We sell flying toys and club sports gear online, and schools and drone-soccer clubs keep asking us for a ball drone that can be played hard. We want a small quadcopter inside a ball-shaped cage, sold ready to fly with one battery. Most returns in this trade are for broken guards, mixed-up propellers and damaged battery contacts.

1. Volume: 30,000 a year.
2. It plays in the 200 mm ball class: 200 mm outside diameter, with nothing standing out beyond the cage. Flying mass at most 180 g.
3. At least 0.09 h (just over five minutes) of hovering on a charge. Our club charging sets are planned on a mean draw of 44 W in flight.
4. Full thrust at least 1.5 times the weight.
5. It still flies after a 1.5 m fall onto a hard floor in any attitude. The parcel service will test this before the customer does.
6. Indoor use, in rooms from 5 to 35 °C.
7. Team colours visible from every side.
8. It works with our 2.4 GHz hand controller, which is supplied separately, at 50 m.
9. The customer changes the battery without tools and cannot connect it the wrong way round. It charges from any 5 V USB-C source.
10. The rotors stop on command and on loss of signal. A hand switch, well away from the blades, also cuts the power.
11. 300 flights without a new motor. Broken cage parts and propellers are sold as spares and fitted without soldering.
12. The maker is a contract manufacturer of toys and consumer electronics. It has machining, sheet metal, printing, moulding, die-cutting, circuit-board assembly and packing, and the usual suppliers of castings, springs, motors, cells, connectors and fasteners.

## Design

**What the brief asks of the aircraft**

At the 180 g limit the weight is 1.77 N, so full thrust must reach 2.65 N. A 1.5 m fall brings 0.18 × 9.81 × 1.5 = 2.6 J, at any point of the ball. Hovering takes 44 W × 0.09 h = 3.96 Wh. Heights below are from the ball's equator.

**Decisions**

1. **The cage is fixed to the aircraft.** A cage turning on gimbal rings would roll along walls. A ring and its gap take about 6 mm of radius, though, which cuts the propellers from 65 to 60 mm if the gap between their discs stays the same. Thrust at equal speed then falls to (30/32.5)⁴ = 0.73.

2. **Four 65 mm propellers, 58 mm from the centre.** The tips reach a radius of 90.5 mm and clear the cage by about 5 mm. Neighbouring discs are 17 mm apart. With 76 mm propellers and the same tip clearance, the motors would sit at 52.5 mm. That puts them 74.2 mm apart, so the discs would overlap. Four broad blades are to make up for the small diameter.

3. **Direct drive by brushless 1303 motors.** 300 flights are 27 hours, and brushes would be the first thing to wear. At 4,500 rpm per volt the motor gives 2.1 mN m per ampere.
   - Hover needs an estimated 4.2 mN m at 14,600 rpm. The motor is rated for 5.
   - The controller limits each motor to 3.8 A. That makes 8.0 mN m, of which an estimated 7.6 reach the propeller, at 19,600 rpm.
   - Thrust rises with speed squared: (19,600/14,600)² = 1.8 times hover.
   - Two ball bearings carry the shaft. An anvil pin through the pod's floor backs the shaft while the propeller is pressed on, so the bearings take none of that force.
   - A ring on each bell stands in notches of the propeller's vanes. It is 6.2 mm across on the anticlockwise motors and 8.7 mm on the clockwise ones. Without it a propeller of the wrong hand would fit, and only a pip would warn. With it the wrong vanes stop 2.6 − 0.4 = 2.2 mm short of the seat, where the shaft's knurl does not hold the propeller.

4. **Two cells in series.** Two 650 mAh cells hold 7.4 × 0.65 = 4.8 Wh, and hovering uses 82 % of it at 44 W, or 87 % at the estimated 47 W. The peak is 15.9 A; the cells give 19.5 A and the battery connector 20 A. A single cell would need about twice the current, some 32 A, which is beyond that connector.

5. **A cage of two equal halves and a band.** One closed ball cannot leave a mould. Halves joined directly to each other would tie the frame to one of them, and that half could not be changed alone. The 9 mm band therefore carries the frame, and each half snaps onto it.
   - The halves are polypropylene with a 1.2 mm wall. Each has eight large openings, about 60 mm wide, for air and low mass.
   - Eight hooks hold each half with 0.9 mm of engagement. A hook 1.2 mm thick and 5.4 mm long strains 1.5 × 1.2 × 0.9 / 5.4² = 5.6 % if it bends alone. Polypropylene yields at some 8 %, so it stands that; ABS would be at risk.
   - Each post stands between two keys, so a glancing blow does not turn the half.

6. **One nylon frame from centre to band.** Body, arms, motor pods, brace ring and struts are one PA6 moulding. Six screws hold it in radial slots of the band, because nylon and polypropylene shrink differently. In a knock in line with a boss, the band's shoulder meets it after about 0.35 mm. The screw has 0.45 mm along its slot, so it is not sheared. Across the slot it has only 0.1 mm, so every knock loads those screws whose slots lie across it, and the fall test must show that they hold.

7. **The battery slides out at the tail.** A hatch in the cage would be one more part to break. The pack instead passes through a large opening of the lower half.
   - The cells lie under the centre, and the charger, switch and USB-C socket lie in the tail.
   - Finger and thumb squeeze two latches.
   - Turned round or upside down, the pack stops on fins, latch pads or the bay's legs, more than 50 mm short of the contacts.
   - The tail's mass moves the centre of gravity an estimated 4.6 mm aft. The rear rotors then carry (41 + 4.6)/82 = 56 %, and need 4.2 × 1.12 = 4.7 mN m in hover, only 6 % inside the rating on an estimate, so the rear motors' heat must be measured. Held level at full power, the aircraft lifts 1.8/1.12 = 1.6 times its weight.

8. **Rotor wash cools the electronics.** The boards lose about 5 W. In still air the speed controller's two faces, 0.0028 m² together, would rise by 5/(10 × 0.0028) = 180 K. Six slots of 7 × 2 mm in two arms of the cover catch the wash. It runs over the board and leaves through the bay's vents and the pods. I estimate 82 °C on the board in a 35 °C room.

9. **Boards on soft mounts, under a clear blue dome.** The flight board stands on the speed controller by two headers of four and five pins, so it goes on one way only. Four silicone dampers keep vibration from the inertial sensor. Foam shields the barometer. A 31 mm wire, a quarter wave at 2.4 GHz, lies under the dome, clear of the power leads.

10. **Light from five places.** Four LEDs shine through the dome and three through a frosted ring on each pod. From straight below the pods hide the rings, so each light board has a fourth LED on its underside, in a window of the pod's floor. It lies 1.77 mm inside the pod's wall and 2.25 mm above its lower edge, and so shows up to arctan (1.77/2.25) = 38° from straight below. The rings stand 0.59 mm behind the pod's edge and 1.2 mm above it, and show from arctan (0.59/1.2) = 26° on. The board's four LEDs are dimmed to the draw of three.

11. **Two ways to stop.** The stop command or a lost link opens all four motor bridges. The slide switch under the pack's tail cuts off the whole aircraft with no software between. It is 45 mm below the blades.

**Making**

- *Cage halves, band:* PP, injection moulded with straight pull. The mould's halves shut on each other in the ovals and behind the hooks, so no slides are needed. The band's outside is flamed, so that ink holds on polypropylene, and printed with the warning, which isn't in the model yet.
- *Frame, bay, propellers:* PA6, injection moulded. The bay's lips are formed through slots in its roof.
- *Cover:* ABS, injection moulded.
- *Dome, light rings:* PC, injection moulded; the dome's mould is polished.
- *Pack case and lid:* flame-retardant PA6, because they enclose lithium cells.
- *Boards:* FR4, etched, placed and reflowed. The speed controller has six layers for its current.
- *Barometer foam:* die-cut.
- *Bought:* motors of two kinds, cells, connectors, switch, thermistor, dampers and 28 screws.

**Leads**

Each arm is an open channel for three motor leads and three light leads, which end in plugs at the board. The cover closes it. The supply leads lie in a loop in the bay's bowl, so the bay can hang 25 mm below the frame while they are plugged in.

**Assembly**

1. Lay the light boards in the pods, with their lower LEDs in the windows. Set the motors, those with the small ring at front right and rear left, and screw them from below.
2. Glue the light rings in over the motors.
3. Screw in the stack of boards and connect the plugs.
4. Lay on the dome and the cover.
5. Fit the connectors to the bay, plug it in, and screw bay, frame and cover together.
6. Press the propellers on. A pip marks the anticlockwise ones and their arms.
7. Screw the frame to the band, then snap on the lower and the upper half.
8. Close the pack with four screws and slide it in.

For service, the hooks are pressed back through the ovals to free a half. Propellers are then within reach.

**Check against the brief**

| Need | Verdict |
|---|---|
| 30,000 a year | Met by moulded parts with straight pull: even the 120,000 light rings leave 60 s a shot from one cavity in 2,000 h, about twice what such thin walls take |
| 200 mm, nothing outside | Met: 200 mm across, 180 mm high |
| 180 g | Met by estimate: 150 g and about 4 g of leads |
| 0.09 h at 44 W | Time to be tested: the rated capacity covers it, but the cells give less in a 5 °C room and at 6.3/0.65 = 10 times their one-hour current; draw missed by estimate and still to be tested, since an estimated 6.3 A at 7.4 V makes 47 W, or 4.2 of the 4.8 Wh. Can the charging sets be planned on the tested figure? |
| Thrust 1.5 × weight | To be tested: 1.8 expected, 1.6 when held level |
| 1.5 m fall | To be tested |
| Rooms of 5 to 35 °C | To be tested, with falls at 5 °C, where plain polypropylene turns brittle and an impact-modified grade may be needed; the speed controller's estimated 82 °C is only 3 K below the usual limit of 85 °C, so its chips should be of a higher grade |
| Lights on every side | Met from the sides by dome and rings, and from below by the LEDs in the pods' floors; open for red from above, where hubs and blades cover most of the rings and the blue dome dims red: it must be moulded colourless unless a trial shows red well enough |
| 50 m radio | To be tested; the buyer must first give us the hand controller's protocol |
| Battery change, USB-C | Battery change met; charging to be tested |
| Stop and switch | Switch met; stop command and lost link to be tested |
| 300 flights | To be tested |
| Spares without soldering | Met; a propeller needs an anvil pin |

**Weak spots**

- Thrust is the largest risk. With a thrust coefficient of 0.13, as good two-blade propellers have, the four would lift only 121 g at 19,600 rpm, which would not fly. To lift 1.5 times the weight when held level, these blades need 0.13 × 1.5 × 1.12 × 154/121 = 0.28. They must show it on a thrust stand before their moulds are cut, or blades and motor must change.
- The pack's tail lies about 1 mm inside the line across its opening, so a fall on that spot reaches it. Unless case and contacts prove to survive that, the charger board and the tail must become shorter.
- The cage keeps off walls and other balls, not fingers. A hand can reach the blades through the large openings. A finger-proof grid over some 0.07 m² of openings, a quarter filled with 1.2 mm of polypropylene, would add 19 g and leave 1.6 × 154/173 = 1.4 times the weight when held level, too little. The band, in two lines of 3 mm letters, and the leaflet therefore carry a warning to reach in only after the stop command, once all four rotors stand still, and to let children fly only with an adult beside them. That doesn't close the hazard: the buyer has yet to say whether children under 14 will fly it. Toy rules would then apply, and the blades would need a guard and the thrust to carry it.
- The rings on the bells make two kinds of motor to buy. A motor on the wrong arm would take the wrong propeller; only the pips on propeller and arm show it, so the maker must check them before the cage goes on.
- At 5 V and 0.5 A, charging takes at least 4.8/2.5 = 1.9 h, so clubs will want spare packs.
- The cooling air raises the pressure under the dome, so the flight board corrects the barometer's zero by the throttles.

design.py (build123d, millimetres) builds the pieces and their assembly, and ends with product, the parts list, where each made piece names the folder of its shop programs. Its other words: bodies: what moves as one, the first standing still; joins: how the copies of a body hold; joints: a tree, each at 0 in the pose drawn; after: joints that move first; holds_by: the pair that keeps a setting, or hand, or load; stops: copies that meet at the end of a range; cables: drawn only; order: each copy with the way it comes from, and how far; show: about six seconds of the product at work; comes_out: pulls right out; limbs: a latch, tab or flap that bends as part of its piece; yearly: how many are made in a year; spec: the ratings, loads, sizes and flows of such a product; drives: what moves each axis; balances: it walks, flies, swims or balances. Part 1 of 2:

FILE: design.py
"""Ball-cage quadcopter of the 20 cm class: x to its right, y to its nose, z up."""
import math
from functools import cache

from build123d import *

# Heights are measured from the cage's equator, unless a piece has an origin of its own.

UP = (Align.CENTER, Align.CENTER, Align.MIN)
DOWN = (Align.CENTER, Align.CENTER, Align.MAX)
DRAFT = 1  # degrees
DEEP_DRAFT = 0.6  # on the long walls that guide the pack
SHUT_OFF = 3  # on windows in which the mould's halves shut on each other

# Screws
TAP_D, PILOT_D, CLEAR_D, RECESS_D = 1.7, 1.35, 1.9, 3.8  # tapping screw for plastics
TAP_SHORT, TAP_LONG = 5, 7
SHOULDER_D, SHOULDER_HEAD, SHOULDER_THREAD = 2.4, (4.2, 1), 4  # the board's tapping screws stop on a shoulder
BOSS_D = 3.8
MOTOR_SCREW_D, MOTOR_SCREW_LONG, MOTOR_CLEAR_D = 2, 6, 2.2  # ISO 7045 M2 with a nylon locking patch, 0.04 N m
MOTOR_SCREW_TURNS = (45, 225)  # two of a motor's four holes

# Cage
CAGE_R, HALF_HIGH = 100, 90
CELLS = 8  # large openings in each half
CELL_TURN = 360 / CELLS
SHELL_R, SHELL_CENTRE, SHELL_WALL = 120, (-21.1, -6), 1.2  # the arc of each half
POLE_R, POLE_WIDE, POLE_HIGH = 51.3, 2.6, 2.2
LUG_WIDE, LUG_PROUD = 5, 0.8  # where a small circle joins the pole ring
LARGE_LOW, LARGE_HIGH, LARGE_WIDE = 16.5, 81, 60.6
OVAL_Z, OVAL_HIGH, OVAL_WIDE, OVAL_SILL = 19, 29, 24, 5.7
OVAL_FLARE = 20  # degrees: the ovals' sides are short flats, relieved both ways from the mould's parting
POST_WIDE, WINDOW_TO, WINDOW_CORNER = 18.2, 22.4, 1.6
WINDOW_ARCH_Z, WINDOW_ARCH = 47, (37, 33)  # half axes of the large opening's rim, seen from the side
CROWN_AT, CROWN_R, WEB = 61.3, 8.8, 2  # the small circles under the pole ring, seen from above
GAP_ARCH_AT, GAP_ARCH, GAP_CORNER = 79.3, (19.8, 32), 1.2  # the large opening's rim, seen from above

# Band
BAND_HIGH, BAND_WALL = 9, 1.15
FLANGE_R, FLANGE_THICK = 95.3, 1
RIM_Z = FLANGE_THICK / 2
HOOK_R, HOOK_THICK, HOOK_WIDE, HOOK_ASIDE = 95.7, 1.2, 4.6, 1.6  # wide at the root; aside in degrees
HOOK_Z, HOOK_TIP, HOOK_BARB = OVAL_SILL + 0.2, 2, 1.05
POCKET_R, POCKET_TOP, POCKET_PLAY, KEY_THICK = 96.1, 3, 0.15, 1.3  # each post stands in a pocket, between two keys
SEAT_AT, SEAT_FROM, SEAT_WIDE, SEAT_THICK = 90.5, 87.5, 6.2, 1.5
SEAT_SLOT, SEAT_PLAY = (2.6, CLEAR_D), 0.3  # band and frame shrink unlike: radial slots for the screws, and play at the shoulders
SEAT_TURNS = (45, 90, 135, 225, 270, 315)

# Frame
MOTOR_AT = 58
ARM_TURNS = (45, 135, 225, 315)
WALL = 1
UNDER, DECK = -2.5, 4.2  # the frame's underside and top
BODY_R, BODY_ROOM_R, BODY_BLEND = 23, 21.5, 3
ARM_ROOT, ARM_ROOT_WIDE, ARM_END, ARM_END_WIDE = 18, 14.4, 50, 9
GROOVE_AT, GROOVE_WIDE, GROOVE_DEEP = 42, 1.2, 0.3
POD_R, POD_ROOM_R, POD_TOP = 10.75, 9.7, 6.5
POD_RECESS_R, POD_RECESS_Z, POD_FLOOR_Z, POD_NOTCH = 9.4, -0.4, 0.6, 5
MOTOR_Z, MOTOR_POST_D = 4, 4  # four posts bear the motor; its screws end 0.7 under the coils
ANVIL_HOLE_D, INTAKE_AT, INTAKE = 3, 4.4, (3.4, 2.3)  # in the pod's floor: the way to the shaft's end, and the motor's air
RIGGER_ROOT_THICK, RIGGER_END_THICK, RIGGER_ROOT_TOP, RIGGER_END_TOP, RIGGER_ROOT_UNDER = 2.4, 1.8, 5.7, 4.2, -1.2
BRACE_R, BRACE_THICK, BRACE_TOP = 56.5, 1.7, 1.5
STRUT_WIDE, STRUT_TOP, STRUT_TO, STRUT_NECK = 8, 2.5, 86, 3
CROSS_RIB, CROSS_RIB_PROUD = 1.2, 0.8  # over the nose strut, where the brace ring meets it
TAIL_WIDE, TAIL_LONG, TAIL_END, TAIL_TOP = 21, 9, -82, 4
TAIL_Y = TAIL_END + TAIL_LONG / 2
TURRET_Y, TURRET_D, TURRET_TOP, TURRET_FLOOR = -40, 6.2, 4.8, 1.5
BODY_SCREW_AT, COLLAR_HIGH = 29, 0.6
CAP_WIDE, CAP_TO = 14.8, 39.8  # the bay's nose, which the frame covers

# Speed controller
BOARD_R, BOARD_Z, BOARD_THICK = 21, 0.2, 1
BOARD_TOP = BOARD_Z + BOARD_THICK
BOARD_PATTERN, BOARD_HOLE = 25.5, 3.4  # the 25.5 mm square of small flight boards
BOARD_SCREW_AT = BOARD_PATTERN / math.sqrt(2)
DAMPER_D, DAMPER_LIP = 4.6, 1.2  # the lips are 1.35 thick before the screws squeeze them
BOARD_BOSS_D, BOARD_BOSS_LOW = 4.2, -6.4
MOTOR_SOCKET_AT, MOTOR_SOCKET, MOTOR_PITCH = 15.2, (6.1, 8.25, 2), 1.5  # Molex Pico-Lock, three ways
LIGHT_SOCKET_AT, LIGHT_SOCKET, LIGHT_PITCH = 16.2, (4.25, 5, 2.9), 1  # JST SH, three ways
PLUG_OUT = 1.6
SUPPLY_X, POWER_LEAD_D = 2.5, 1.8  # 20 AWG in silicone
XT30, XT30_NOSE, XT30_CUP = (10.2, 5.2), (8.6, 6, 3.6), 2.5  # Amass XT30U, in the supply leads
XT30_SOCKET_LONG, XT30_PLUG_LONG, XT30_Y, XT30_GROOVE = 5.5, 9, 7, (1.4, 0.6)

# Flight board, which stands on the speed controller
HEADER_Y, HEADER_PITCH, HEADER_HIGH = 4.6, 1.27, 4
FRONT_PINS, REAR_PINS = 4, 5  # the headers differ, so that the board goes on one way round only
FLIGHT_R, FLIGHT_Z, FLIGHT_THICK = 15, BOARD_TOP + HEADER_HIGH, 0.8
FLIGHT_TOP = FLIGHT_Z + FLIGHT_THICK
BARO_AT, FOAM = (-11.5, 0), (5, 5, 3)
AERIAL_R, AERIAL_Z = 13.1, FLIGHT_TOP + 4.5

# Cover and dome
COVER_R, COVER_TOP, COVER_SHOULDER_R, COVER_SHOULDER = 23.15, DECK + WALL, 21.2, 7.3
DOME_R, DOME_Z, DOME_WALL = 17, 9.5, 1
DOME_FLANGE_R, DOME_FLANGE_TOP, DOME_FOOT_R = 19.6, 8.8, 22
DOME_FILLET, DOME_FLAT = DOME_WALL / 2, DOME_FOOT_R - 0.6  # in the inside corners; a flat on the foot keeps the gate's vestige off the cover
GRILLE_AT, GRILLE_PITCH, GRILLE_SLOTS, GRILLE_SLOT = 36.5, 3.5, 3, (7, 2)  # in the front left and the rear right arm, under the blades

# Pod light
LIGHT_BOARD_R, LIGHT_BOARD_BORE_R, LIGHT_BOARD_THICK = 9.3, 5.6, 0.8
LIGHT_BOARD_TOP = POD_FLOOR_Z + LIGHT_BOARD_THICK
LIGHT_PAD_AT, LIGHT_PAD_PITCH, LED_AT, LED_TURNS = 7.5, 1.6, 7.45, (-90, 0, 90)
FLOOR_LED_AT, FLOOR_LED_TURN, FLOOR_LED_WINDOW = 7.6, -24, 2.4  # a 2 mm LED, 0.85 high, under the board: it shines down through the pod's floor, beside a post without a screw
RING_R, RING_TOP, RING_BORE_R, RING_SLEEVE_R = 10, 8.3, 8.55, 9.55
RING_MOUTH_R, RING_FLARE_Z = 8.85, 4  # the bore widens from well under the bell, which so runs clear wherever motor and ring stand in their play
RING_ARCH, LED_ARCH = (4.4, 2.8), (4, 1.3)  # wide, high: the sleeve stands over the leads and the LEDs

# Motor: outrunner 1303, measured from its mounting face
BELL_D, BELL_LOW, BELL_TOP, BELL_SEAT, BELL_WALL = 16.5, 2.3, 8.1, 8.4, 0.45
BASE_D, BASE_THICK, MOTOR_PCD = 15, 2.1, 9  # four M2 on a 9 mm circle
STATOR_D, STATOR_LOW, STATOR_HIGH, SLOTS, TUBE_D = 13, 3, 3, 9, 5
SHAFT_D, SHAFT_TOP, KNURL_D = 1.5, 11.4, 1.58
BEARING_D, BEARING_WIDE, BEARING_Z = 4, 2, (0.9, 4.2)  # 681X
BELL_HOLE_AT, BELL_HOLE_D = 2.5, 1.6
HAND_RING_AT, HAND_RING_THICK, HAND_RING_HIGH = {1: 2.75, -1: 4}, 0.7, 2.6  # on the bell, above its seat: a propeller of the other hand stops on it, clear of the knurl

# Propeller, measured from its seat on the bell
PROP_Z = MOTOR_Z + BELL_SEAT
PROP_R, BLADES = 32.5, 4
HUB_R, HUB_LOW, HUB_TOP, HUB_WALL, HUB_BOSS_D = 9.4, 0.2, 4.3, 0.8, 3.4
VANES, VANE_THICK = 4, 0.7  # under the cap: they draw air up through the motor and throw it out under the rim
PIP_AT, PIP_D, PIP_HIGH = 5.5, 1.6, 0.25  # marks the anticlockwise propellers
PROP_BORE = SHAFT_D - 0.015  # pressed on over the knurl
BLADE_Z, BLADE_EDGE, BLADE_CAMBER = 2, 0.7, 0.05
BLADE = [(7, 4.6, 22, 1.4), (9.5, 6.4, 24, 1.3), (13, 9.8, 27, 1.15), (17, 11.6, 27, 1), (22, 11.4, 24, 0.9), (27, 9.8, 21, 0.85), (30.5, 7.8, 19, 0.8), (PROP_R - 0.1, 5.4, 18, 0.75)]  # radius, chord, angle, thickness
ROTORS = {"front right": (1, 0), "front left": (-1, 0), "rear left": (1, 0), "rear right": (-1, 25)}

# Battery pack
PACK_WIDE, PACK_TAIL_WIDE, PACK_WALL, PACK_CORNER = 23.4, 21.6, 0.9, 1.5
PACK_TOP, PACK_SPLIT, PACK_TAIL_LOW, PACK_LOW = -19.6, -25.5, -30.2, -36.5  # set low, to slide out through a large opening
PACK_END, PACK_NECK, PACK_STEP, PACK_SHOULDER, PACK_NOSE, PACK_NOSE_WIDE = -88.5, -56, -33, 27.5, 34.3, 19.6
LID_WIDE, LID_TOP_WIDE, LID_EAVE, RAIL_LOW = 27.6, 20.8, -21.6, -26.4  # the lid is wider than the case: it holds the leads, over the rails
TONGUE = (0.65, 1)  # thick, high: on the rails, inside the lid
NOSE_SCREW, TAIL_SCREW, PACK_RECESS = (8.7, 32), (7.2, -76), 1.4  # two of each close the pack
FIN_X, FIN_THICK, FIN_HIGH = 4.6, 0.9, 1.3  # above the port: they keep the tail out of the bay
CELL, CELL_Y = (20, 55, 7), -1.6  # with 8 % of room to swell
USB, USB_RIM, USB_PROUD, USB_Y = (8.94, 3.26, 6.8), 1, 0.6, -85.3  # USB-C receptacle
CHARGER, CHARGER_END = (19.4, 47.5, 0.8), -87.5
CHARGER_TOP = PACK_SPLIT - USB[1] / 2
CHARGER_UNDER = CHARGER_TOP - CHARGER[2]
LAMP_AT, LAMP_HOLE_D = (7.2, -84.6), 1.4  # the charging lamp
JACK_PAD, CELL_PAD_X, CELL_PAD_PITCH, SENSOR_PAD = (7.2, -42.5), 2, 4.8, (6.4, -64)
SWITCH_BODY, SWITCH_LEVER, SWITCH_TRAVEL, SWITCH_Y = (9, 3.6, 3.5), (1.5, 1.5, 2), 2, -65  # slide switch under the tail
SWITCH_FACE = CHARGER_UNDER - SWITCH_BODY[2]
LATCH_THICK, LATCH_BARB, LATCH_RAMP, LATCH_ROOT, LATCH_PRESS = 2.3, 1.1, 3.6, 7, 6.2  # an arm on each side of the tail; pressed in degrees
PAD_FROM, PAD_TO, PAD_OUT, PAD_LOW, PAD_THICK = -72, -80.5, 16, -27.2, 1.4  # finger and thumb reach these through the large opening
GRIP_RIBS, GRIP_PITCH = 3, 2.6
JACK, JACK_NOSE, BLADE_CONTACT = (11, 5, 5.4), (8.4, 3.4), (0.6, 5.4, 2.8)  # two-blade battery connector
JACK_PORT = (JACK_NOSE[0] + 0.2, JACK_NOSE[1] + 0.1)  # wide, high: in the pack's nose
INLET, INLET_TAG = (12, 3.2, 5.4), 2.4

# Battery bay
BAY_TOP, BAY_WIDE, BAY_PLAY, BAY_MOUTH = -11, 30.3, 0.25, -70.5
BAY_ROOF = BAY_TOP - 0.8
LIP_TOP, LIP_THICK, LIP_IN = RAIL_LOW, 1.1, 12.2  # the pack's rails slide on the lips
BAY_LOW = LIP_TOP - LIP_THICK
LIP_Y, LIP_LONG = (BAY_MOUTH, -54, -37, -15.6, 2.6), 13  # each is formed through a slot in the roof
MOUTH_RAMP, LIP_RAMP = (4.5, 2.5), (2.5, 0.8)  # long, deep
LEG_Y, LEG_LONG, LEG_LOW = LIP_Y[2] + 4, 9, -34  # two legs stop a pack that comes upside down
RIB_Y, RIB_THICK, RIB_LOW, END_RIB_THICK = (-56.2, -44, -21, 0, 23), 0.9, PACK_TOP + 0.3, 1.6
CATCH_Y, CATCH_PLAY, CATCH_TOP = BAY_MOUTH + 2.2, 0.4, -22.2  # the notches that the latches stand in
BOWL_VENT_X, BOWL_VENT_Y, VENT = 18.3, (-6, -2, 2, 6), (5, 2)  # under the speed controller
EAR_D, EAR_FLOOR = 6, 1.8
SHAFT_FROM = PACK_NOSE + 0.9  # the shaft that holds the inlet
SHAFT_LOW = PACK_SPLIT - INLET[2] / 2
INLET_BARB_Y, INLET_BARB_Z, INLET_BARB_WIDE = SHAFT_FROM + INLET[1] - 0.4, SHAFT_LOW + INLET[2] + 0.2, 3  # on the shaft's front wall
CLIP_X, CLIP_Y, CLIP_Z = XT30[0] / 2 + 0.1, XT30_Y + XT30_SOCKET_LONG / 2, BAY_TOP + XT30[1] + 0.15  # two clips hold the supply socket
CLIP_WIDE, CLIP_THICK, CLIP_BARB = 4.2, 0.9, 0.7
SIDES = (1, -1)


def level(z):
    return Plane.XY.offset(z)


def polar(r, turn, across=0):
    """The point r out along the direction turn, and across to the left of it."""
    c, s = math.cos(math.radians(turn)), math.sin(math.radians(turn))
    return r * c - across * s, r * s + across * c


def post(d, z0, z1, draft=DRAFT, mode=Mode.ADD):
    """A round boss or cored hole at the current locations: d across at z0, narrowing toward z1."""
    high = abs(z1 - z0)
    with Locations(Location((0, 0, z0), (0 if z1 > z0 else 180, 0, 0))):
        if draft:
            return Cone(d / 2, d / 2 - high * math.tan(math.radians(draft)), high, align=UP, mode=mode)
        return Cylinder(d / 2, high, align=UP, mode=mode)


def slab(outline, z0, z1, draft=DRAFT, mode=Mode.ADD):
    """The outline laid at z0 and drawn out to z1, narrowing by the draft."""
    faces = [Pos(0, 0, z0) * (f if (f.normal_at().Z > 0) == (z1 > z0) else -f) for f in outline.faces()]
    return extrude(faces, amount=abs(z1 - z0), taper=draft, mode=mode)


def oblong(x0, x1, y0, y1, corner=0):
    with BuildSketch() as outline:
        with Locations(((x0 + x1) / 2, (y0 + y1) / 2)):
            RectangleRounded(x1 - x0, y1 - y0, corner) if corner else Rectangle(x1 - x0, y1 - y0)
    return outline.sketch


def run(high, draft=SHUT_OFF):
    """How far a face with this draft leans over that height."""
    return abs(high) * math.tan(math.radians(draft))


def wedge(x0, x1, y0, y1, z0, z1, drafts, mode=Mode.ADD):
    """An oblong laid at z0 and drawn out to z1, with a draft of its own on each side: at x0, x1, y0 and y1."""
    left, right, back, front = (run(z1 - z0, draft) for draft in drafts)
    return loft([Pos(0, 0, z0) * oblong(x0, x1, y0, y1), Pos(0, 0, z1) * oblong(x0 + left, x1 - right, y0 + back, y1 - front)], ruled=True, mode=mode)


# ---------------------------------------------------------------- cage

def shell_radius(z, inset=0):
    return SHELL_CENTRE[0] + math.sqrt((SHELL_R - inset) ** 2 - (z - SHELL_CENTRE[1]) ** 2)


def shell_arc(z0, z1, inset=0):
    return [(shell_radius(z, inset), z) for z in (z0, (z0 + z1) / 2, z1)]


@cache
def cage_skin():
    """The half ball as a solid."""
    with BuildPart() as ball:
        with BuildSketch(Plane.XZ):
            with BuildLine():
                arc = ThreePointArc(*shell_arc(RIM_Z, HALF_HIGH - 1))
                Polyline(arc @ 1, (POLE_R, HALF_HIGH - 0.8), (POLE_R - 0.3, HALF_HIGH), (0, HALF_HIGH), (0, RIM_Z), arc @ 0)
            make_face()
        revolve(axis=Axis.Z)
        for k in range(CELLS):
            slab(Rot(0, 0, (k + 0.5) * CELL_TURN) * oblong(POLE_R - 1, POLE_R + LUG_PROUD, -LUG_WIDE / 2, LUG_WIDE / 2), HALF_HIGH - 1.3, HALF_HIGH - 0.15, 15)
    return ball.part


@cache
def cage_room():
    """What lies inside the half ball and its pole ring."""
    bore, under = POLE_R - POLE_WIDE, HALF_HIGH - POLE_HIGH
    with BuildPart() as room:
        with BuildSketch(Plane.XZ):
            with BuildLine():
                arc = ThreePointArc(*shell_arc(RIM_Z - 1, under, SHELL_WALL))
                Polyline(arc @ 1, (bore + 0.1, under), (bore, HALF_HIGH + 1), (0, HALF_HIGH + 1), (0, RIM_Z - 1), arc @ 0)
            make_face()
        revolve(axis=Axis.Z)
    return room.part


@cache
def large_opening():
    low, high = (Vector(shell_radius(z), 0, z) for z in (LARGE_LOW, LARGE_HIGH))
    chord = Plane((low + high) / 2, x_dir=(0, 1, 0), z_dir=Vector(0, 1, 0).cross(high - low))
    with BuildPart() as opening:
        with BuildSketch(chord.offset(-5)):
            Ellipse(LARGE_WIDE / 2, (high - low).length / 2)
        extrude(amount=15)
    return opening.part


def oval_parting():
    """The plane on which the mould's halves meet in an oval."""
    along = math.sqrt(shell_radius(OVAL_Z, SHELL_WALL / 2) ** 2 - (OVAL_WIDE / 2) ** 2)
    lean = math.radians(SHUT_OFF)
    return Plane((*polar(along, CELL_TURN / 2), OVAL_Z), x_dir=(*polar(0, CELL_TURN / 2, 1), 0), z_dir=(*polar(math.cos(lean), CELL_TURN / 2), math.sin(lean)))


@cache
def oval_opening():
    with BuildPart() as opening:
        for out in (-5, 0, 5):
            with BuildSketch(oval_parting().offset(out)):
                RectangleRounded(OVAL_WIDE + 2 * abs(out) * math.tan(math.radians(OVAL_FLARE)), OVAL_HIGH, OVAL_WIDE / 2 - 0.2)
        loft(ruled=True)
        split(bisect_by=level(OVAL_SILL))  # the sill that the hooks catch
    return opening.part


@cache
def post_windows():
    """The arches on both sides of a post, open toward the band."""
    with BuildPart() as windows:
        with BuildSketch(Plane.YZ.offset(CAGE_R - 12)) as outline:
            with Locations((POST_WIDE / 2, -1)):
                Trapezoid(WINDOW_TO - POST_WIDE / 2, WINDOW_ARCH_Z / 2 + 2, 90 - DRAFT, align=Align.MIN)
            with Locations((0, WINDOW_ARCH_Z)):
                Ellipse(*WINDOW_ARCH, rotation=180, mode=Mode.SUBTRACT)
            fillet([v for v in outline.vertices() if v.Y > 0], WINDOW_CORNER)
            mirror(about=Plane.YZ)
        extrude(amount=13)
    return windows.part


@cache
def crown_openings():
    """A small circle and the gap above a large opening."""
    with BuildPart() as openings:
        with BuildSketch(level(HALF_HIGH + 1)) as outline:
            Polygon((0, 0), polar(CROWN_AT + CROWN_R, -CELL_TURN / 2), polar(CROWN_AT + CROWN_R, CELL_TURN / 2), align=None)
            Circle(POLE_R + 0.2, mode=Mode.SUBTRACT)
            with Locations((GAP_ARCH_AT, 0)):
                Ellipse(GAP_ARCH[1], GAP_ARCH[0], rotation=90, mode=Mode.SUBTRACT)
            with Locations(*[polar(CROWN_AT, side * CELL_TURN / 2) for side in (-1, 1)]):
                Circle(CROWN_R + WEB, mode=Mode.SUBTRACT)
            fillet([v for v in outline.vertices() if abs(v.Y) > 1], GAP_CORNER)
            with Locations(polar(CROWN_AT, CELL_TURN / 2)):
                Circle(CROWN_R)
        extrude(amount=-25)
    return openings.part


@cache
def make_cage_half():
    with BuildPart() as half:
        add(cage_skin())
        add(cage_room(), mode=Mode.SUBTRACT)
        for opening in (large_opening(), oval_opening(), post_windows(), crown_openings()):
            with PolarLocations(0, CELLS):
                add(opening, mode=Mode.SUBTRACT)
    return half.part


def hook_places():
    """A hook up and a hook down at each oval opening."""
    return [Rot(0, 0, (k + 0.5) * CELL_TURN) * Rot(flip, 0, 0) * Rot(0, 0, HOOK_ASIDE) for k in range(CELLS) for flip in (0, 180)]


@cache
def hook_window():
    """The way through the flange by which the mould reaches under a barb."""
    face = HOOK_R + HOOK_THICK
    with BuildPart() as window:
        wedge(face, face + 1.7, -HOOK_WIDE / 2, HOOK_WIDE / 2, -RIM_Z, HOOK_Z, (DRAFT, SHUT_OFF, SHUT_OFF, SHUT_OFF))
    return window.part


@cache
def make_band():
    inner, edge, lean = CAGE_R - BAND_WALL, BAND_HIGH / 2, 0.06
    face = HOOK_R + HOOK_THICK
    with BuildPart() as hook:
        wedge(HOOK_R, face + HOOK_BARB + 0.2, -HOOK_WIDE / 2, HOOK_WIDE / 2, -RIM_Z, HOOK_Z + HOOK_TIP, (DRAFT, DRAFT, SHUT_OFF, SHUT_OFF))
        with BuildSketch(Plane.XZ):  # the lead-in
            Polygon((face - 0.3, HOOK_Z + HOOK_TIP), (face + HOOK_BARB + 0.4, HOOK_Z), (face + HOOK_BARB + 0.4, HOOK_Z + HOOK_TIP), align=None)
        extrude(amount=HOOK_WIDE, both=True, mode=Mode.SUBTRACT)
    key = POST_WIDE / 2 + POCKET_PLAY
    span = math.degrees(math.asin((key + KEY_THICK / 2) / POCKET_R))
    with BuildPart() as pocket:  # its back keeps the post against the band's wall, and its keys keep the half from turning
        with BuildSketch(Plane.XZ.rotated((0, 0, -span))):
            with Locations((POCKET_R, 0)):
                Trapezoid(WALL, POCKET_TOP, 88, align=Align.MIN)
        revolve(axis=Axis.Z, revolution_arc=2 * span)
        with BuildSketch(Plane.YZ.offset(POCKET_R - 0.7)):
            Polygon((key, 0), (key + KEY_THICK, 0), (key + KEY_THICK - 0.1, POCKET_TOP + 0.4), (key + 0.6, POCKET_TOP + 0.4), (key + 0.05, POCKET_TOP - 1), align=None)
            mirror(about=Plane.YZ)
        extrude(amount=inner - POCKET_R + 0.6)
        mirror(about=Plane.XY)
    shoulder = SEAT_AT + BOSS_D / 2 + SEAT_PLAY
    with BuildPart() as seat:  # a channel that stands out from a pocket; in a knock its shoulder meets the frame's boss before the slot's end meets the screw
        for y in (-SEAT_WIDE / 2, SEAT_WIDE / 2 - WALL):
            slab(oblong(SEAT_FROM + 0.5, POCKET_R + 0.5, y, y + WALL), 0, POCKET_TOP - 0.1, 2)
        mirror(about=Plane.XY)
        slab(oblong(SEAT_FROM, POCKET_R + 0.6, -SEAT_WIDE / 2, SEAT_WIDE / 2, 0.5), RIM_Z, RIM_Z - SEAT_THICK, 0)
        with BuildSketch(Plane.XZ):
            Polygon((shoulder, 0), (shoulder + 1.2, 0), (shoulder + 1.1, POCKET_TOP - 0.1), (shoulder + 0.5, POCKET_TOP - 0.1), (shoulder + 0.03, POCKET_TOP - 0.9), align=None)
        extrude(amount=SEAT_WIDE / 2 - 0.5, both=True)
        with BuildSketch(level(RIM_Z)):
            with Locations((SEAT_AT, 0)):
                SlotOverall(*SEAT_SLOT)
        extrude(amount=-SEAT_THICK, mode=Mode.SUBTRACT)
    with BuildPart() as band:
        with BuildSketch(Plane.XZ) as section:
            Polygon((FLANGE_R, -RIM_Z), (inner, -RIM_Z), (inner + lean, -edge), (CAGE_R - lean, -edge), (CAGE_R, 0),
                    (CAGE_R - lean, edge), (inner + lean, edge), (inner, RIM_Z), (FLANGE_R, RIM_Z), align=None)
            fillet([v for v in section.vertices() if abs(v.Y) > edge - 0.1], 0.35)
        revolve(axis=Axis.Z)
        with Locations(*hook_places()):
            add(hook.part)
            add(hook_window(), mode=Mode.SUBTRACT)
        with PolarLocations(0, CELLS):
            add(pocket.part)
        with Locations(*[Rot(0, 0, turn) for turn in SEAT_TURNS]):
            add(seat.part)
    return band.part


# ---------------------------------------------------------------- frame, cover and dome

def arms():
    return PolarLocations(0, len(ARM_TURNS), ARM_TURNS[0])


def pods():
    return PolarLocations(MOTOR_AT, len(ARM_TURNS), ARM_TURNS[0])


def body_screws():
    return PolarLocations(BODY_SCREW_AT, len(ARM_TURNS), ARM_TURNS[0])


def motor_holes():
    return PolarLocations(MOTOR_PCD / 2, 4, 45)


def board_screws():
    return PolarLocations(BOARD_SCREW_AT, 4)


def arm_half_width(r):
    return (ARM_ROOT_WIDE + (ARM_END_WIDE - ARM_ROOT_WIDE) * (r - ARM_ROOT) / (ARM_END - ARM_ROOT)) / 2


def body_outline(radius, inset=0, reach=ARM_END):
    """The round body with its four arms."""
    root, end = arm_half_width(ARM_ROOT) - inset, arm_half_width(reach) - inset
    with BuildSketch() as outline:
        Circle(radius)
        with arms():
            Polygon((ARM_ROOT, -root), (reach, -end), (reach, end), (ARM_ROOT, root), align=None)
        fillet([v for v in outline.vertices() if abs(math.hypot(v.X, v.Y) - radius) < 0.01 and abs(v.Y) > 1], BODY_BLEND + inset)
    return outline.sketch


@cache
def frame_hollows():
    """What the mould's lower half forms above the frame's underside."""
    below, seat_from, seat_to = UNDER - 0.5, SEAT_FROM - 0.5, SEAT_AT + BOSS_D
    with BuildPart() as hollows:
        with pods():
            post(2 * POD_RECESS_R, below, POD_RECESS_Z, 3)
        inside = STRUT_WIDE / 2 - WALL
        for y0, y1 in ((BODY_R + 0.5, STRUT_TO - WALL), (WALL - STRUT_TO, TAIL_END - 0.2), (TAIL_END + TAIL_LONG, TURRET_Y - TURRET_D / 2), (TURRET_Y + TURRET_D / 2, -BODY_R - 0.5)):
            slab(oblong(-inside, inside, y0, y1, 0.6), below, STRUT_TOP - WALL)
        for x in (TURRET_D / 2 - 0.2, WALL - TAIL_WIDE / 2):
            slab(oblong(x, x + (TAIL_WIDE - TURRET_D) / 2 - WALL + 0.2, TAIL_END + WALL, TAIL_END + TAIL_LONG - WALL, 0.6), below, TAIL_TOP - WALL)
        for turn in SEAT_TURNS:
            start = (MOTOR_AT + POD_R + 0.3, RIGGER_ROOT_UNDER) if turn in ARM_TURNS else (STRUT_TO + 0.2, RIM_Z - 0.5)
            with BuildSketch(Plane.XZ.rotated((0, 0, turn))):
                Polygon((start[0] - 0.1, below), (seat_to + 0.3, below), (seat_to, RIM_Z), (seat_from, RIM_Z), start, align=None)
            extrude(amount=BOSS_D / 2 + 0.5, both=True, taper=0)
    return hollows.part


@cache
def board_pilot():
    with BuildPart() as pilot:
        post(PILOT_D, BOARD_Z - DAMPER_LIP, BOARD_BOSS_LOW + WALL, 0.5)
    return pilot.part


@cache
def make_frame():
    floor = UNDER + WALL
    with BuildPart() as frame:
        slab(body_outline(BODY_R), UNDER, DECK)
        slab(oblong(-CAP_WIDE / 2, CAP_WIDE / 2, BODY_ROOM_R, CAP_TO, 1.5), UNDER, floor)
        # brace ring and struts
        with BuildSketch(Plane.XZ):
            with Locations((BRACE_R, UNDER)):
                Trapezoid(BRACE_THICK, BRACE_TOP - UNDER, 90 - DRAFT, align=(Align.CENTER, Align.MIN))
        revolve(axis=Axis.Z)
        slab(oblong(-STRUT_WIDE / 2, STRUT_WIDE / 2, -STRUT_TO, STRUT_TO, 1.5), UNDER, STRUT_TOP)
        for turn in (0, 180):
            slab(Rot(0, 0, turn) * oblong(-STRUT_NECK / 2, STRUT_NECK / 2, STRUT_TO - 2.5, SEAT_AT), UNDER, RIGGER_END_TOP)
        slab(oblong(-STRUT_WIDE / 2 - 0.3, STRUT_WIDE / 2 + 0.3, BRACE_R - CROSS_RIB / 2, BRACE_R + CROSS_RIB / 2), UNDER, STRUT_TOP + CROSS_RIB_PROUD)
        slab(oblong(-TAIL_WIDE / 2, TAIL_WIDE / 2, TAIL_END, TAIL_END + TAIL_LONG, 1), UNDER, TAIL_TOP)
        with Locations((0, TURRET_Y)):
            post(TURRET_D, UNDER, TURRET_TOP)
        # outriggers, which taper to the bosses that stand on the band
        for turn in ARM_TURNS:
            sections = []
            for r, thick, top in ((MOTOR_AT + POD_ROOM_R, RIGGER_ROOT_THICK, RIGGER_ROOT_TOP), (SEAT_AT, RIGGER_END_THICK, RIGGER_END_TOP)):
                with BuildSketch(Plane.YZ.rotated((0, 0, turn)).offset(r), mode=Mode.PRIVATE) as section:
                    with Locations((0, UNDER)):
                        Trapezoid(thick, top - UNDER, 90 - DRAFT, align=(Align.CENTER, Align.MIN))
                sections.append(section.sketch)
            loft(sections)
        with Locations(*[polar(SEAT_AT, turn) for turn in SEAT_TURNS]):
            post(BOSS_D, UNDER, RIM_Z + TAP_SHORT - SEAT_THICK + 0.5)
            post(PILOT_D, DECK + 1, RIM_Z - 0.1, 0.5, Mode.SUBTRACT)
        with pods():
            post(2 * POD_R, UNDER, POD_TOP)
        # the channels for the leads, the board's room and the pods' cups
        slab(body_outline(BODY_ROOM_R, WALL + 0.1, MOTOR_AT - POD_R - 0.2), DECK, floor, mode=Mode.SUBTRACT)
        with BuildSketch(mode=Mode.PRIVATE) as opening:
            Circle(BODY_ROOM_R - 0.3)
        slab(opening.sketch, floor, UNDER, 0, Mode.SUBTRACT)
        with pods():
            post(2 * POD_ROOM_R, POD_TOP, POD_FLOOR_Z, mode=Mode.SUBTRACT)
            with motor_holes():
                post(MOTOR_POST_D, POD_FLOOR_Z, MOTOR_Z)
                post(MOTOR_CLEAR_D + 0.1, MOTOR_Z, POD_RECESS_Z - 0.5, 0.6, Mode.SUBTRACT)
        with BuildSketch(level(POD_FLOOR_Z)):
            with pods():
                Circle(ANVIL_HOLE_D / 2)
                with PolarLocations(INTAKE_AT, 4):
                    SlotOverall(*INTAKE)
                with PolarLocations(FLOOR_LED_AT, 1, FLOOR_LED_TURN):
                    RectangleRounded(FLOOR_LED_WINDOW, FLOOR_LED_WINDOW, 0.3)
        extrude(amount=POD_RECESS_Z - POD_FLOOR_Z, mode=Mode.SUBTRACT)
        for turn in ARM_TURNS:
            slab(Rot(0, 0, turn) * oblong(MOTOR_AT - POD_R - 1, MOTOR_AT - POD_ROOM_R + 1, -POD_NOTCH / 2, POD_NOTCH / 2), POD_TOP, POD_FLOOR_Z, mode=Mode.SUBTRACT)
            for side in (-1, 1):
                skin = side * (arm_half_width(GROOVE_AT) + 0.5 - GROOVE_DEEP)
                slab(Rot(0, 0, turn) * oblong(GROOVE_AT - GROOVE_WIDE / 2, GROOVE_AT + GROOVE_WIDE / 2, skin - 0.5, skin + 0.5), UNDER, DECK, -DRAFT, Mode.SUBTRACT)
        add(frame_hollows(), mode=Mode.SUBTRACT)
        # bosses and screw holes
        boss_top = BOARD_Z - DAMPER_LIP
        for turn in range(0, 360, 90):
            slab(Rot(0, 0, turn) * oblong(BOARD_SCREW_AT, BODY_ROOM_R + 0.4, -1.5, 1.5), UNDER, boss_top, 0)
        with board_screws():
            post(BOARD_BOSS_D, UNDER, boss_top, 0)
            post(BOARD_BOSS_D, UNDER, BOARD_BOSS_LOW)
            add(board_pilot(), mode=Mode.SUBTRACT)
        with body_screws():
            post(BOSS_D, UNDER, UNDER - COLLAR_HIGH, 10)
            post(CLEAR_D, floor, UNDER - COLLAR_HIGH, 0, Mode.SUBTRACT)
        with Locations((0, TURRET_Y), (0, TAIL_Y)):
            post(RECESS_D + 0.2, TURRET_TOP, UNDER + TURRET_FLOOR, mode=Mode.SUBTRACT)
            post(CLEAR_D, UNDER + TURRET_FLOOR, UNDER, 0, Mode.SUBTRACT)
    return frame.part


@cache
def cover_room():
    """The hollow under the cover, over the dome's foot."""
    with BuildPart() as room:
        with BuildSketch(Plane.XZ):
            Polygon((0, DECK - 0.5), (DOME_FOOT_R + 0.15, DECK - 0.5), (DOME_FOOT_R + 0.1, COVER_TOP), (COVER_SHOULDER_R - 0.4, COVER_TOP),
                    (COVER_SHOULDER_R - 0.5, COVER_SHOULDER - WALL), (0, COVER_SHOULDER - WALL), align=None)
        revolve(axis=Axis.Z)
    return room.part


@cache
def make_cover():
    with BuildPart() as cover:
        slab(body_outline(COVER_R, 0.1), DECK, COVER_TOP, 10)
        with pods():
            post(2 * POD_R, DECK, COVER_TOP, 0, Mode.SUBTRACT)
        with BuildSketch(Plane.XZ) as shoulder:
            Polygon((0, DECK), (COVER_R - 0.3, DECK), (COVER_R - 0.3, COVER_TOP + 0.6), (COVER_SHOULDER_R, COVER_SHOULDER), (0, COVER_SHOULDER), align=None)
            fillet([v for v in shoulder.vertices() if v.X > 0 and v.Y > COVER_TOP], 1.2)
        revolve(axis=Axis.Z)
        add(cover_room(), mode=Mode.SUBTRACT)
        post(2 * DOME_FLANGE_R + 0.3, COVER_SHOULDER, DECK, 0, Mode.SUBTRACT)
        with Locations(*[polar(GROOVE_AT, turn) for turn, (sense, _) in zip(ARM_TURNS, ROTORS.values()) if sense > 0]):
            post(PIP_D, COVER_TOP, COVER_TOP + PIP_HIGH, 30)  # these arms take the propellers with a pip
        # the rotors' wash enters here, runs along the arms and over both faces of the speed controller, and leaves by the bay's vents
        with BuildSketch(level(DECK)):
            with PolarLocations(GRILLE_AT, 2, ARM_TURNS[1]), GridLocations(GRILLE_PITCH, 0, GRILLE_SLOTS, 1):
                SlotOverall(*GRILLE_SLOT, rotation=90)
        extrude(amount=WALL, mode=Mode.SUBTRACT)
        # tongues that close the pods' notches, keys in the channels and screw bosses
        for turn in ARM_TURNS:
            tongue = MOTOR_AT - POD_R - 0.5
            slab(Rot(0, 0, turn) * oblong(tongue, tongue + 1.15, 0.15 - POD_NOTCH / 2, POD_NOTCH / 2 - 0.15), DECK, POD_TOP, 0)
            key = arm_half_width(GROOVE_AT + 2) - WALL - 0.25
            slab(Rot(0, 0, turn) * oblong(GROOVE_AT + 1, GROOVE_AT + 2, -key, key), DECK, DECK - 0.8, 8)
        with body_screws():
            post(BOSS_D, DECK, UNDER + WALL)
            post(PILOT_D, UNDER + WALL, DECK, 0.5, Mode.SUBTRACT)
    return cover.part


@cache
def dome_room():
    bore = DOME_FLANGE_R - DOME_WALL - 0.1
    inside = DOME_R - DOME_WALL
    with BuildPart() as room:
        with BuildSketch(Plane.XZ) as section:
            with BuildLine():
                arc = CenterArc((0, DOME_Z), inside, 1, 89)
                Polyline(arc @ 1, (0, DECK - 0.5), (DOME_FOOT_R, DECK - 0.5), (DOME_FOOT_R, DECK), (bore + 0.1, DECK),
                         (bore, DOME_FLANGE_TOP - DOME_WALL), (inside + 0.05, DOME_FLANGE_TOP - DOME_WALL), arc @ 0)
            make_face()
            fillet(section.vertices().sort_by_distance((bore, DECK))[0], DOME_FILLET + DOME_WALL)
            fillet(section.vertices().sort_by_distance((bore, DOME_FLANGE_TOP))[0], DOME_FILLET)
        revolve(axis=Axis.Z)
    return room.part


@cache
def make_dome():
    with BuildPart() as dome:
        with BuildSketch(Plane.XZ) as section:
            with BuildLine():
                arc = CenterArc((0, DOME_Z), DOME_R, 1, 89)
                Polyline(arc @ 1, (0, DECK), (DOME_FOOT_R, DECK), (DOME_FOOT_R, COVER_TOP), (DOME_FLANGE_R, COVER_TOP),
                         (DOME_FLANGE_R - 0.08, DOME_FLANGE_TOP), (DOME_R + 0.02, DOME_FLANGE_TOP), arc @ 0)
            make_face()
            fillet([v for v in section.vertices() if v.X > DOME_R + 1 and v.Y > COVER_SHOULDER], 0.9)
            fillet(section.vertices().sort_by_distance((DOME_FLANGE_R, COVER_TOP))[0], DOME_FILLET)
        revolve(axis=Axis.Z)
        add(dome_room(), mode=Mode.SUBTRACT)
        split(bisect_by=Plane.YZ.offset(DOME_FLAT), keep=Keep.BOTTOM)
    return dome.part


# ---------------------------------------------------------------- pods: each about its motor's axis, the body toward -x

@cache
def ring_bore():
    with BuildPart() as bore:
        post(2 * RING_MOUTH_R, RING_TOP, RING_FLARE_Z, math.degrees(math.atan2(RING_MOUTH_R - RING_BORE_R, RING_TOP - RING_FLARE_Z)))
        post(2 * RING_BORE_R, RING_FLARE_Z, LIGHT_BOARD_TOP)
    return bore.part


@cache
def make_light_ring():
    """It goes on over the motor, whose leads already lie in the pod's notch."""
    with BuildPart() as ring:
        post(2 * RING_R, POD_TOP, RING_TOP, 0)
        fillet(ring.edges().sort_by(Axis.Z)[-1], 0.6)
        post(2 * RING_SLEEVE_R + 0.06, POD_TOP, LIGHT_BOARD_TOP)
        chamfer(ring.edges().sort_by(Axis.Z)[0], 0.3)
        add(ring_bore(), mode=Mode.SUBTRACT)
        slab(oblong(0.3 - RING_R, -RING_BORE_R - 0.2, 0.15 - POD_NOTCH / 2, POD_NOTCH / 2 - 0.15), POD_TOP, LIGHT_BOARD_TOP + RING_ARCH[1], 3)  # a key in the notch
        for turn, (wide, high) in [(180, RING_ARCH)] + [(turn, LED_ARCH) for turn in LED_TURNS]:
            slab(Rot(0, 0, turn) * oblong(RING_BORE_R - 1, RING_R + 1, -wide / 2, wide / 2), LIGHT_BOARD_TOP, LIGHT_BOARD_TOP + high, 3, Mode.SUBTRACT)
    return ring.part


@cache
def make_light_board():
    """Open in the middle, for the motor's posts and its air."""
    with BuildPart() as board:
        with BuildSketch():
            Circle(LIGHT_BOARD_R)
            Circle(LIGHT_BOARD_BORE_R, mode=Mode.SUBTRACT)
            with motor_holes():
                Circle(MOTOR_POST_D / 2 + 0.15, mode=Mode.SUBTRACT)
        extrude(amount=LIGHT_BOARD_THICK)
    return board.part


@cache
def make_motor_base():
    with BuildPart() as base:
        with BuildSketch():
            Circle(BASE_D / 2)
            with PolarLocations(BASE_D / 2 - 0.4, 4):
                Circle(3, mode=Mode.SUBTRACT)
            with motor_holes():
                Circle(MOTOR_SCREW_D / 2, mode=Mode.SUBTRACT)
        extrude(amount=BASE_THICK)
        post(TUBE_D, 0, BEARING_Z[1] + BEARING_WIDE, 0)
        post(BEARING_D - 0.6, 0, BELL_TOP, 0, Mode.SUBTRACT)
        post(BEARING_D, 0, BEARING_Z[0] + BEARING_WIDE, 0, Mode.SUBTRACT)
        post(BEARING_D, BEARING_Z[1], BELL_TOP, 0, Mode.SUBTRACT)
    return base.part


def stator_teeth():
    with BuildSketch() as teeth:
        with PolarLocations(STATOR_D / 2 - 2, SLOTS, 180 / SLOTS):
            Rectangle(3.6, 1)
    return teeth.sketch


@cache
def make_motor_stator():
    with BuildPart() as stator:
        with BuildSketch(level(STATOR_LOW)):
            Circle(STATOR_D / 2)
            Circle(STATOR_D / 2 - 0.5, mode=Mode.SUBTRACT)
            with PolarLocations(STATOR_D / 2, SLOTS):
                Rectangle(2, 0.9, mode=Mode.SUBTRACT)
            add(stator_teeth())
            Circle(TUBE_D / 2 + 0.6)
            Circle(TUBE_D / 2, mode=Mode.SUBTRACT)
        extrude(amount=STATOR_HIGH)
    return stator.part


@cache
def make_motor_winding():
    """Nine coils, linked underneath."""
    turns = 0.7
    with BuildPart() as winding:
        for k in range(SLOTS):
            with BuildSketch(Plane.YZ.rotated((0, 0, (k + 0.5) * 360 / SLOTS)).offset(3.5)):
                with Locations((0, STATOR_LOW + STATOR_HIGH / 2)):
                    RectangleRounded(1 + 2 * turns, STATOR_HIGH + 2 * turns, turns)
                    Rectangle(1, STATOR_HIGH, mode=Mode.SUBTRACT)
            extrude(amount=2.3)
        with BuildSketch(level(STATOR_LOW - turns + 0.1)):
            Circle(3.9)
            Circle(3.2, mode=Mode.SUBTRACT)
        extrude(amount=0.4)
    return winding.part


@cache
def make_motor_bearing():
    with BuildPart() as bearing:
        Cylinder(BEARING_D / 2, BEARING_WIDE, align=UP)
        Cylinder(SHAFT_D / 2, BEARING_WIDE, align=UP, mode=Mode.SUBTRACT)
        for z in (0, BEARING_WIDE - 0.15):  # the shields lie back from the rings
            with BuildSketch(level(z)):
                Circle(BEARING_D / 2 - 0.35)
                Circle(SHAFT_D / 2 + 0.35, mode=Mode.SUBTRACT)
            extrude(amount=0.15, mode=Mode.SUBTRACT)
    return bearing.part


def hand_ring(sense, thick, z0, z1):
    """The ring on a bell, or the room for it in a hub: each hand has a radius of its own."""
    with BuildPart() as ring:
        with BuildSketch(Plane.XZ):
            with Locations((HAND_RING_AT[sense], z0)):
                Trapezoid(thick, z1 - z0, 90 - DRAFT, align=(Align.CENTER, Align.MIN))
        revolve(axis=Axis.Z)
    return ring.part


@cache
def make_motor_bell(sense):
    with BuildPart() as bell:
        post(BELL_D, BELL_LOW, BELL_TOP, 0)
        chamfer(bell.edges().sort_by(Axis.Z)[-1], 0.5)
        post(BELL_D - 2 * BELL_WALL, BELL_LOW, BELL_TOP - 0.9, 0, Mode.SUBTRACT)
        with BuildSketch(level(BELL_TOP)):
            with PolarLocations(5.7, 6):
                SlotOverall(4, 2.4, rotation=90)
        extrude(amount=-1, mode=Mode.SUBTRACT)
        post(7.5, BELL_TOP - 1.2, BELL_SEAT, 0)
        add(hand_ring(sense, HAND_RING_THICK, BELL_TOP - 0.2, BELL_SEAT + HAND_RING_HIGH))
        post(SHAFT_D + 0.6, BEARING_Z[1] + BEARING_WIDE, BELL_SEAT, 0)
        post(SHAFT_D, 0, BELL_SEAT, 0, Mode.SUBTRACT)
        with PolarLocations(BELL_HOLE_AT, 2):
            post(BELL_HOLE_D, BELL_LOW, BELL_SEAT + HAND_RING_HIGH + 0.1, 0, Mode.SUBTRACT)
    return bell.part


@cache
def make_motor_magnet():
    """A ring of twelve poles."""
    with BuildPart() as magnet:
        with BuildSketch(level(STATOR_LOW - 0.2)):
            Circle(BELL_D / 2 - BELL_WALL)
            Circle(STATOR_D / 2 + 0.2, mode=Mode.SUBTRACT)
            with PolarLocations(STATOR_D / 2, 12):
                Rectangle(1.8, 0.6, mode=Mode.SUBTRACT)
        extrude(amount=STATOR_HIGH + 0.4)
    return magnet.part


@cache
def make_motor_shaft():
    with BuildPart() as shaft:
        post(SHAFT_D, 0.2, SHAFT_TOP, 0)
        chamfer(shaft.edges().sort_by(Axis.Z)[-1], 0.2)
        for k in range(3):  # the knurl that bites into the propeller, as rings
            post(KNURL_D, BELL_SEAT + 0.6 + 0.7 * k, BELL_SEAT + 1 + 0.7 * k, 5)
        post(SHAFT_D, BEARING_Z[0] - 0.3, BEARING_Z[0], 0, Mode.SUBTRACT)
        post(SHAFT_D - 0.3, BEARING_Z[0] - 0.3, BEARING_Z[0], 0)
    return shaft.part


@cache
def make_motor_clip():
    with BuildPart() as clip:
        with BuildSketch(level(BEARING_Z[0] - 0.3)):
            Circle(SHAFT_D / 2 + 0.6)
            Circle(SHAFT_D / 2 - 0.15, mode=Mode.SUBTRACT)
            with Locations((SHAFT_D, 0)):
                Rectangle(2 * SHAFT_D, 0.9, mode=Mode.SUBTRACT)
        extrude(amount=0.3)
    return clip.part


def blade_line(r, chord, angle, sense):
    """Trailing edge, middle and leading edge of the blade's camber line at radius r."""
    y, z = sense * chord / 2 * math.cos(math.radians(angle)), chord / 2 * math.sin(math.radians(angle))
    return Vector(r, -y, BLADE_Z - z), Vector(r, 0, BLADE_Z + BLADE_CAMBER * chord), Vector(r, y, BLADE_Z + z)


@cache
def hub_room(sense):
    """The hollow under the hub cap, round its boss and vanes."""
    roof = HUB_TOP - HUB_WALL - 0.1
    with BuildPart() as room:
        post(2 * (HUB_R - HUB_WALL), HUB_LOW - 1, roof)
        post(HUB_BOSS_D, roof, 0, mode=Mode.SUBTRACT)
        for k in range(VANES):
            slab(Rot(0, 0, k * 360 / VANES) * oblong(HUB_BOSS_D / 4, HUB_R, -VANE_THICK / 2, VANE_THICK / 2), roof, HUB_LOW + 0.2, 0.6, Mode.SUBTRACT)
        add(hand_ring(sense, HAND_RING_THICK + 0.4, HUB_LOW - 1, HAND_RING_HIGH + 0.2))  # notches in the vanes, for the bell's ring
        post(PROP_BORE, HUB_LOW - 1, SHAFT_TOP - BELL_SEAT, 0)
        post(PROP_BORE, SHAFT_TOP - BELL_SEAT, roof - 0.1, 20)
        post(PROP_BORE + 0.5, 0, 0.3, 45)
    return room.part


def propeller(sense):
    with BuildPart() as blade:
        sections = []
        for r, chord, angle, thick in BLADE:
            back, middle, front = blade_line(r, chord, angle, sense)
            land, half = Vector(0, 0, BLADE_EDGE / 2), Vector(0, 0, thick / 2 / math.cos(math.radians(angle)))
            with BuildLine(mode=Mode.PRIVATE) as section:
                ThreePointArc(back + land, middle + half, front + land)
                Line(front + land, front - land)
                ThreePointArc(front - land, middle - half, back - land)
                Line(back - land, back + land)
            sections.append(Face(section.wire()))
        loft(sections)
    with BuildPart() as prop:
        post(2 * HUB_R, HUB_LOW, HUB_TOP)
        fillet(prop.edges().sort_by(Axis.Z)[-1], 0.5)
        post(HUB_BOSS_D + 0.2, HUB_LOW, 0, 0)
        if sense > 0:
            with Locations((PIP_AT, 0)):
                post(PIP_D, HUB_TOP, HUB_TOP + PIP_HIGH, 30)
        with PolarLocations(0, BLADES):
            add(blade.part)
        add(hub_room(sense), mode=Mode.SUBTRACT)
    return prop.part


@cache
def make_propeller_ccw():
    return propeller(1)


@cache
def make_propeller_cw():
    return propeller(-1)


# ---------------------------------------------------------------- battery bay and pack

def symmetric(*points):
    """A polygon from its corners on the right, rear to front."""
    return Polygon(*points, *[(-x, y) for x, y in reversed(points)], align=None)


def aside(side, x0, x1, y0, y1, corner=0):
    """An oblong on the right (1) or the left (-1)."""
    return oblong(*sorted((side * x0, side * x1)), y0, y1, corner)

def bay_outline(inset, end):
    with BuildSketch() as outline:
        symmetric((BAY_WIDE / 2 - inset, end), (BAY_WIDE / 2 - inset, PACK_SHOULDER + 0.7 - inset * 0.5), (PACK_NOSE_WIDE / 2 + 1.1 - inset * 0.8, SHAFT_FROM - min(inset, 0.9)))
    return outline.sketch


def mouth_y(z):
    """The rear edge of the bay's walls."""
    return BAY_MOUTH + (PACK_SPLIT - z) * math.tan(math.radians(SHUT_OFF))  # it leans with the first lip's slot


@cache
def latch_notch():
    """In the right wall, open below."""
    low = BAY_LOW - MOUTH_RAMP[1]
    with BuildPart() as notch:
        slab(oblong(LID_WIDE / 2 - 0.1, BAY_WIDE, CATCH_Y - run(CATCH_TOP - low), CATCH_Y + LATCH_RAMP + 2.3), low, CATCH_TOP, SHUT_OFF)
    return notch.part


@cache
def inlet_window():
    """The way through the shaft's floor by which the mould reaches under the inlet's barb."""
    low = SHAFT_LOW - WALL
    spread = run(INLET_BARB_Z - low)
    with BuildPart() as window:
        wedge(-INLET_BARB_WIDE / 2 - spread, INLET_BARB_WIDE / 2 + spread, INLET_BARB_Y - spread, SHAFT_FROM + INLET[1] + 0.25, low, INLET_BARB_Z, (SHUT_OFF, SHUT_OFF, SHUT_OFF, DEEP_DRAFT))
    return window.part


@cache
def bay_lips():
    """The lips on the right, each with a ramp at its rear."""
    with BuildPart() as lips:
        with BuildSketch(Plane.YZ.offset(LIP_IN)):
            for y in LIP_Y:
                long, deep = MOUTH_RAMP if y == BAY_MOUTH else LIP_RAMP
                Polygon((y, LIP_TOP - deep), (y, BAY_LOW - deep), (y + long, BAY_LOW), (y + LIP_LONG, BAY_LOW), (y + LIP_LONG, LIP_TOP), (y + long, LIP_TOP), align=None)
        extrude(amount=BAY_WIDE / 2 - LIP_IN - 0.2)
    return lips.part


@cache
def bay_wells():
    """What the mould's upper half forms below the bay's roof: the tops of the lips and the inlet's shaft."""
    wall, top, low = LID_WIDE / 2 + BAY_PLAY + 0.25, BAY_TOP + 0.5, BAY_LOW - MOUTH_RAMP[1]
    spread = run(top - low)
    with BuildPart() as wells:
        for y in LIP_Y:
            rear = mouth_y(top) if y == BAY_MOUTH else y - spread
            wedge(LIP_IN - spread - 0.2, wall, rear, y + LIP_LONG + spread, top, low, (SHUT_OFF, DEEP_DRAFT, SHUT_OFF, SHUT_OFF))
        add(latch_notch(), mode=Mode.SUBTRACT)
        with BuildSketch(Plane.YZ):
            for y in LIP_Y:
                long, deep = MOUTH_RAMP if y == BAY_MOUTH else LIP_RAMP
                Polygon((y - 1, LIP_TOP - deep), (y - 1, PACK_LOW), (y + LIP_LONG + 1, PACK_LOW), (y + LIP_LONG + 1, LIP_TOP), (y + long, LIP_TOP), (y, LIP_TOP - deep), align=None)
        extrude(amount=BAY_WIDE, mode=Mode.SUBTRACT)
        mirror(about=Plane.YZ)
        slab(oblong(-INLET[0] / 2 - 0.3, INLET[0] / 2 + 0.3, SHAFT_FROM - 0.16, SHAFT_FROM + INLET[1] + 0.25), top, SHAFT_LOW, 0.5)
        with BuildSketch(Plane.YZ):  # the barb with its lead-in
            Polygon((INLET_BARB_Y, INLET_BARB_Z), (INLET_BARB_Y + 1, INLET_BARB_Z), (INLET_BARB_Y + 1, INLET_BARB_Z + 3), (INLET_BARB_Y, INLET_BARB_Z + 0.5), align=None)
        extrude(amount=INLET_BARB_WIDE / 2, both=True, mode=Mode.SUBTRACT)
        add(inlet_window(), mode=Mode.SUBTRACT)
        slab(oblong(-JACK_NOSE[0] / 2 - 0.7, JACK_NOSE[0] / 2 + 0.7, SHAFT_FROM - BLADE_CONTACT[1] - 0.4 - spread, SHAFT_FROM + 1.5), top, SHAFT_LOW, SHUT_OFF)
    return wells.part


@cache
def bay_hollows():
    """What the mould's lower half forms above the bay's roof: the tail tower's inside, the screw recesses and the clips' barbs."""
    below = BAY_ROOF - 0.5
    with BuildPart() as hollows:
        slab(oblong(1.1 - TAIL_WIDE / 2, TAIL_WIDE / 2 - 1.1, TAIL_END + END_RIB_THICK + 0.1, TAIL_END + TAIL_LONG - 1.1, 0.4), below, UNDER - WALL)
        with Locations((0, TAIL_Y)):
            post(BOSS_D, UNDER, UNDER - TAP_SHORT, mode=Mode.SUBTRACT)
        with body_screws():
            post(RECESS_D + 0.2, below, UNDER - COLLAR_HIGH - EAR_FLOOR + 0.6)
        with Locations((0, TURRET_Y)):
            post(BOSS_D - 1.6, below, UNDER - TAP_SHORT - WALL)
        window = wedge(CLIP_X - 1.6, CLIP_X + 0.12, CLIP_Y - CLIP_WIDE / 2, CLIP_Y + CLIP_WIDE / 2, BAY_ROOF, CLIP_Z, (SHUT_OFF, DRAFT, SHUT_OFF, SHUT_OFF))
        mirror(window, about=Plane.YZ)
    return hollows.part
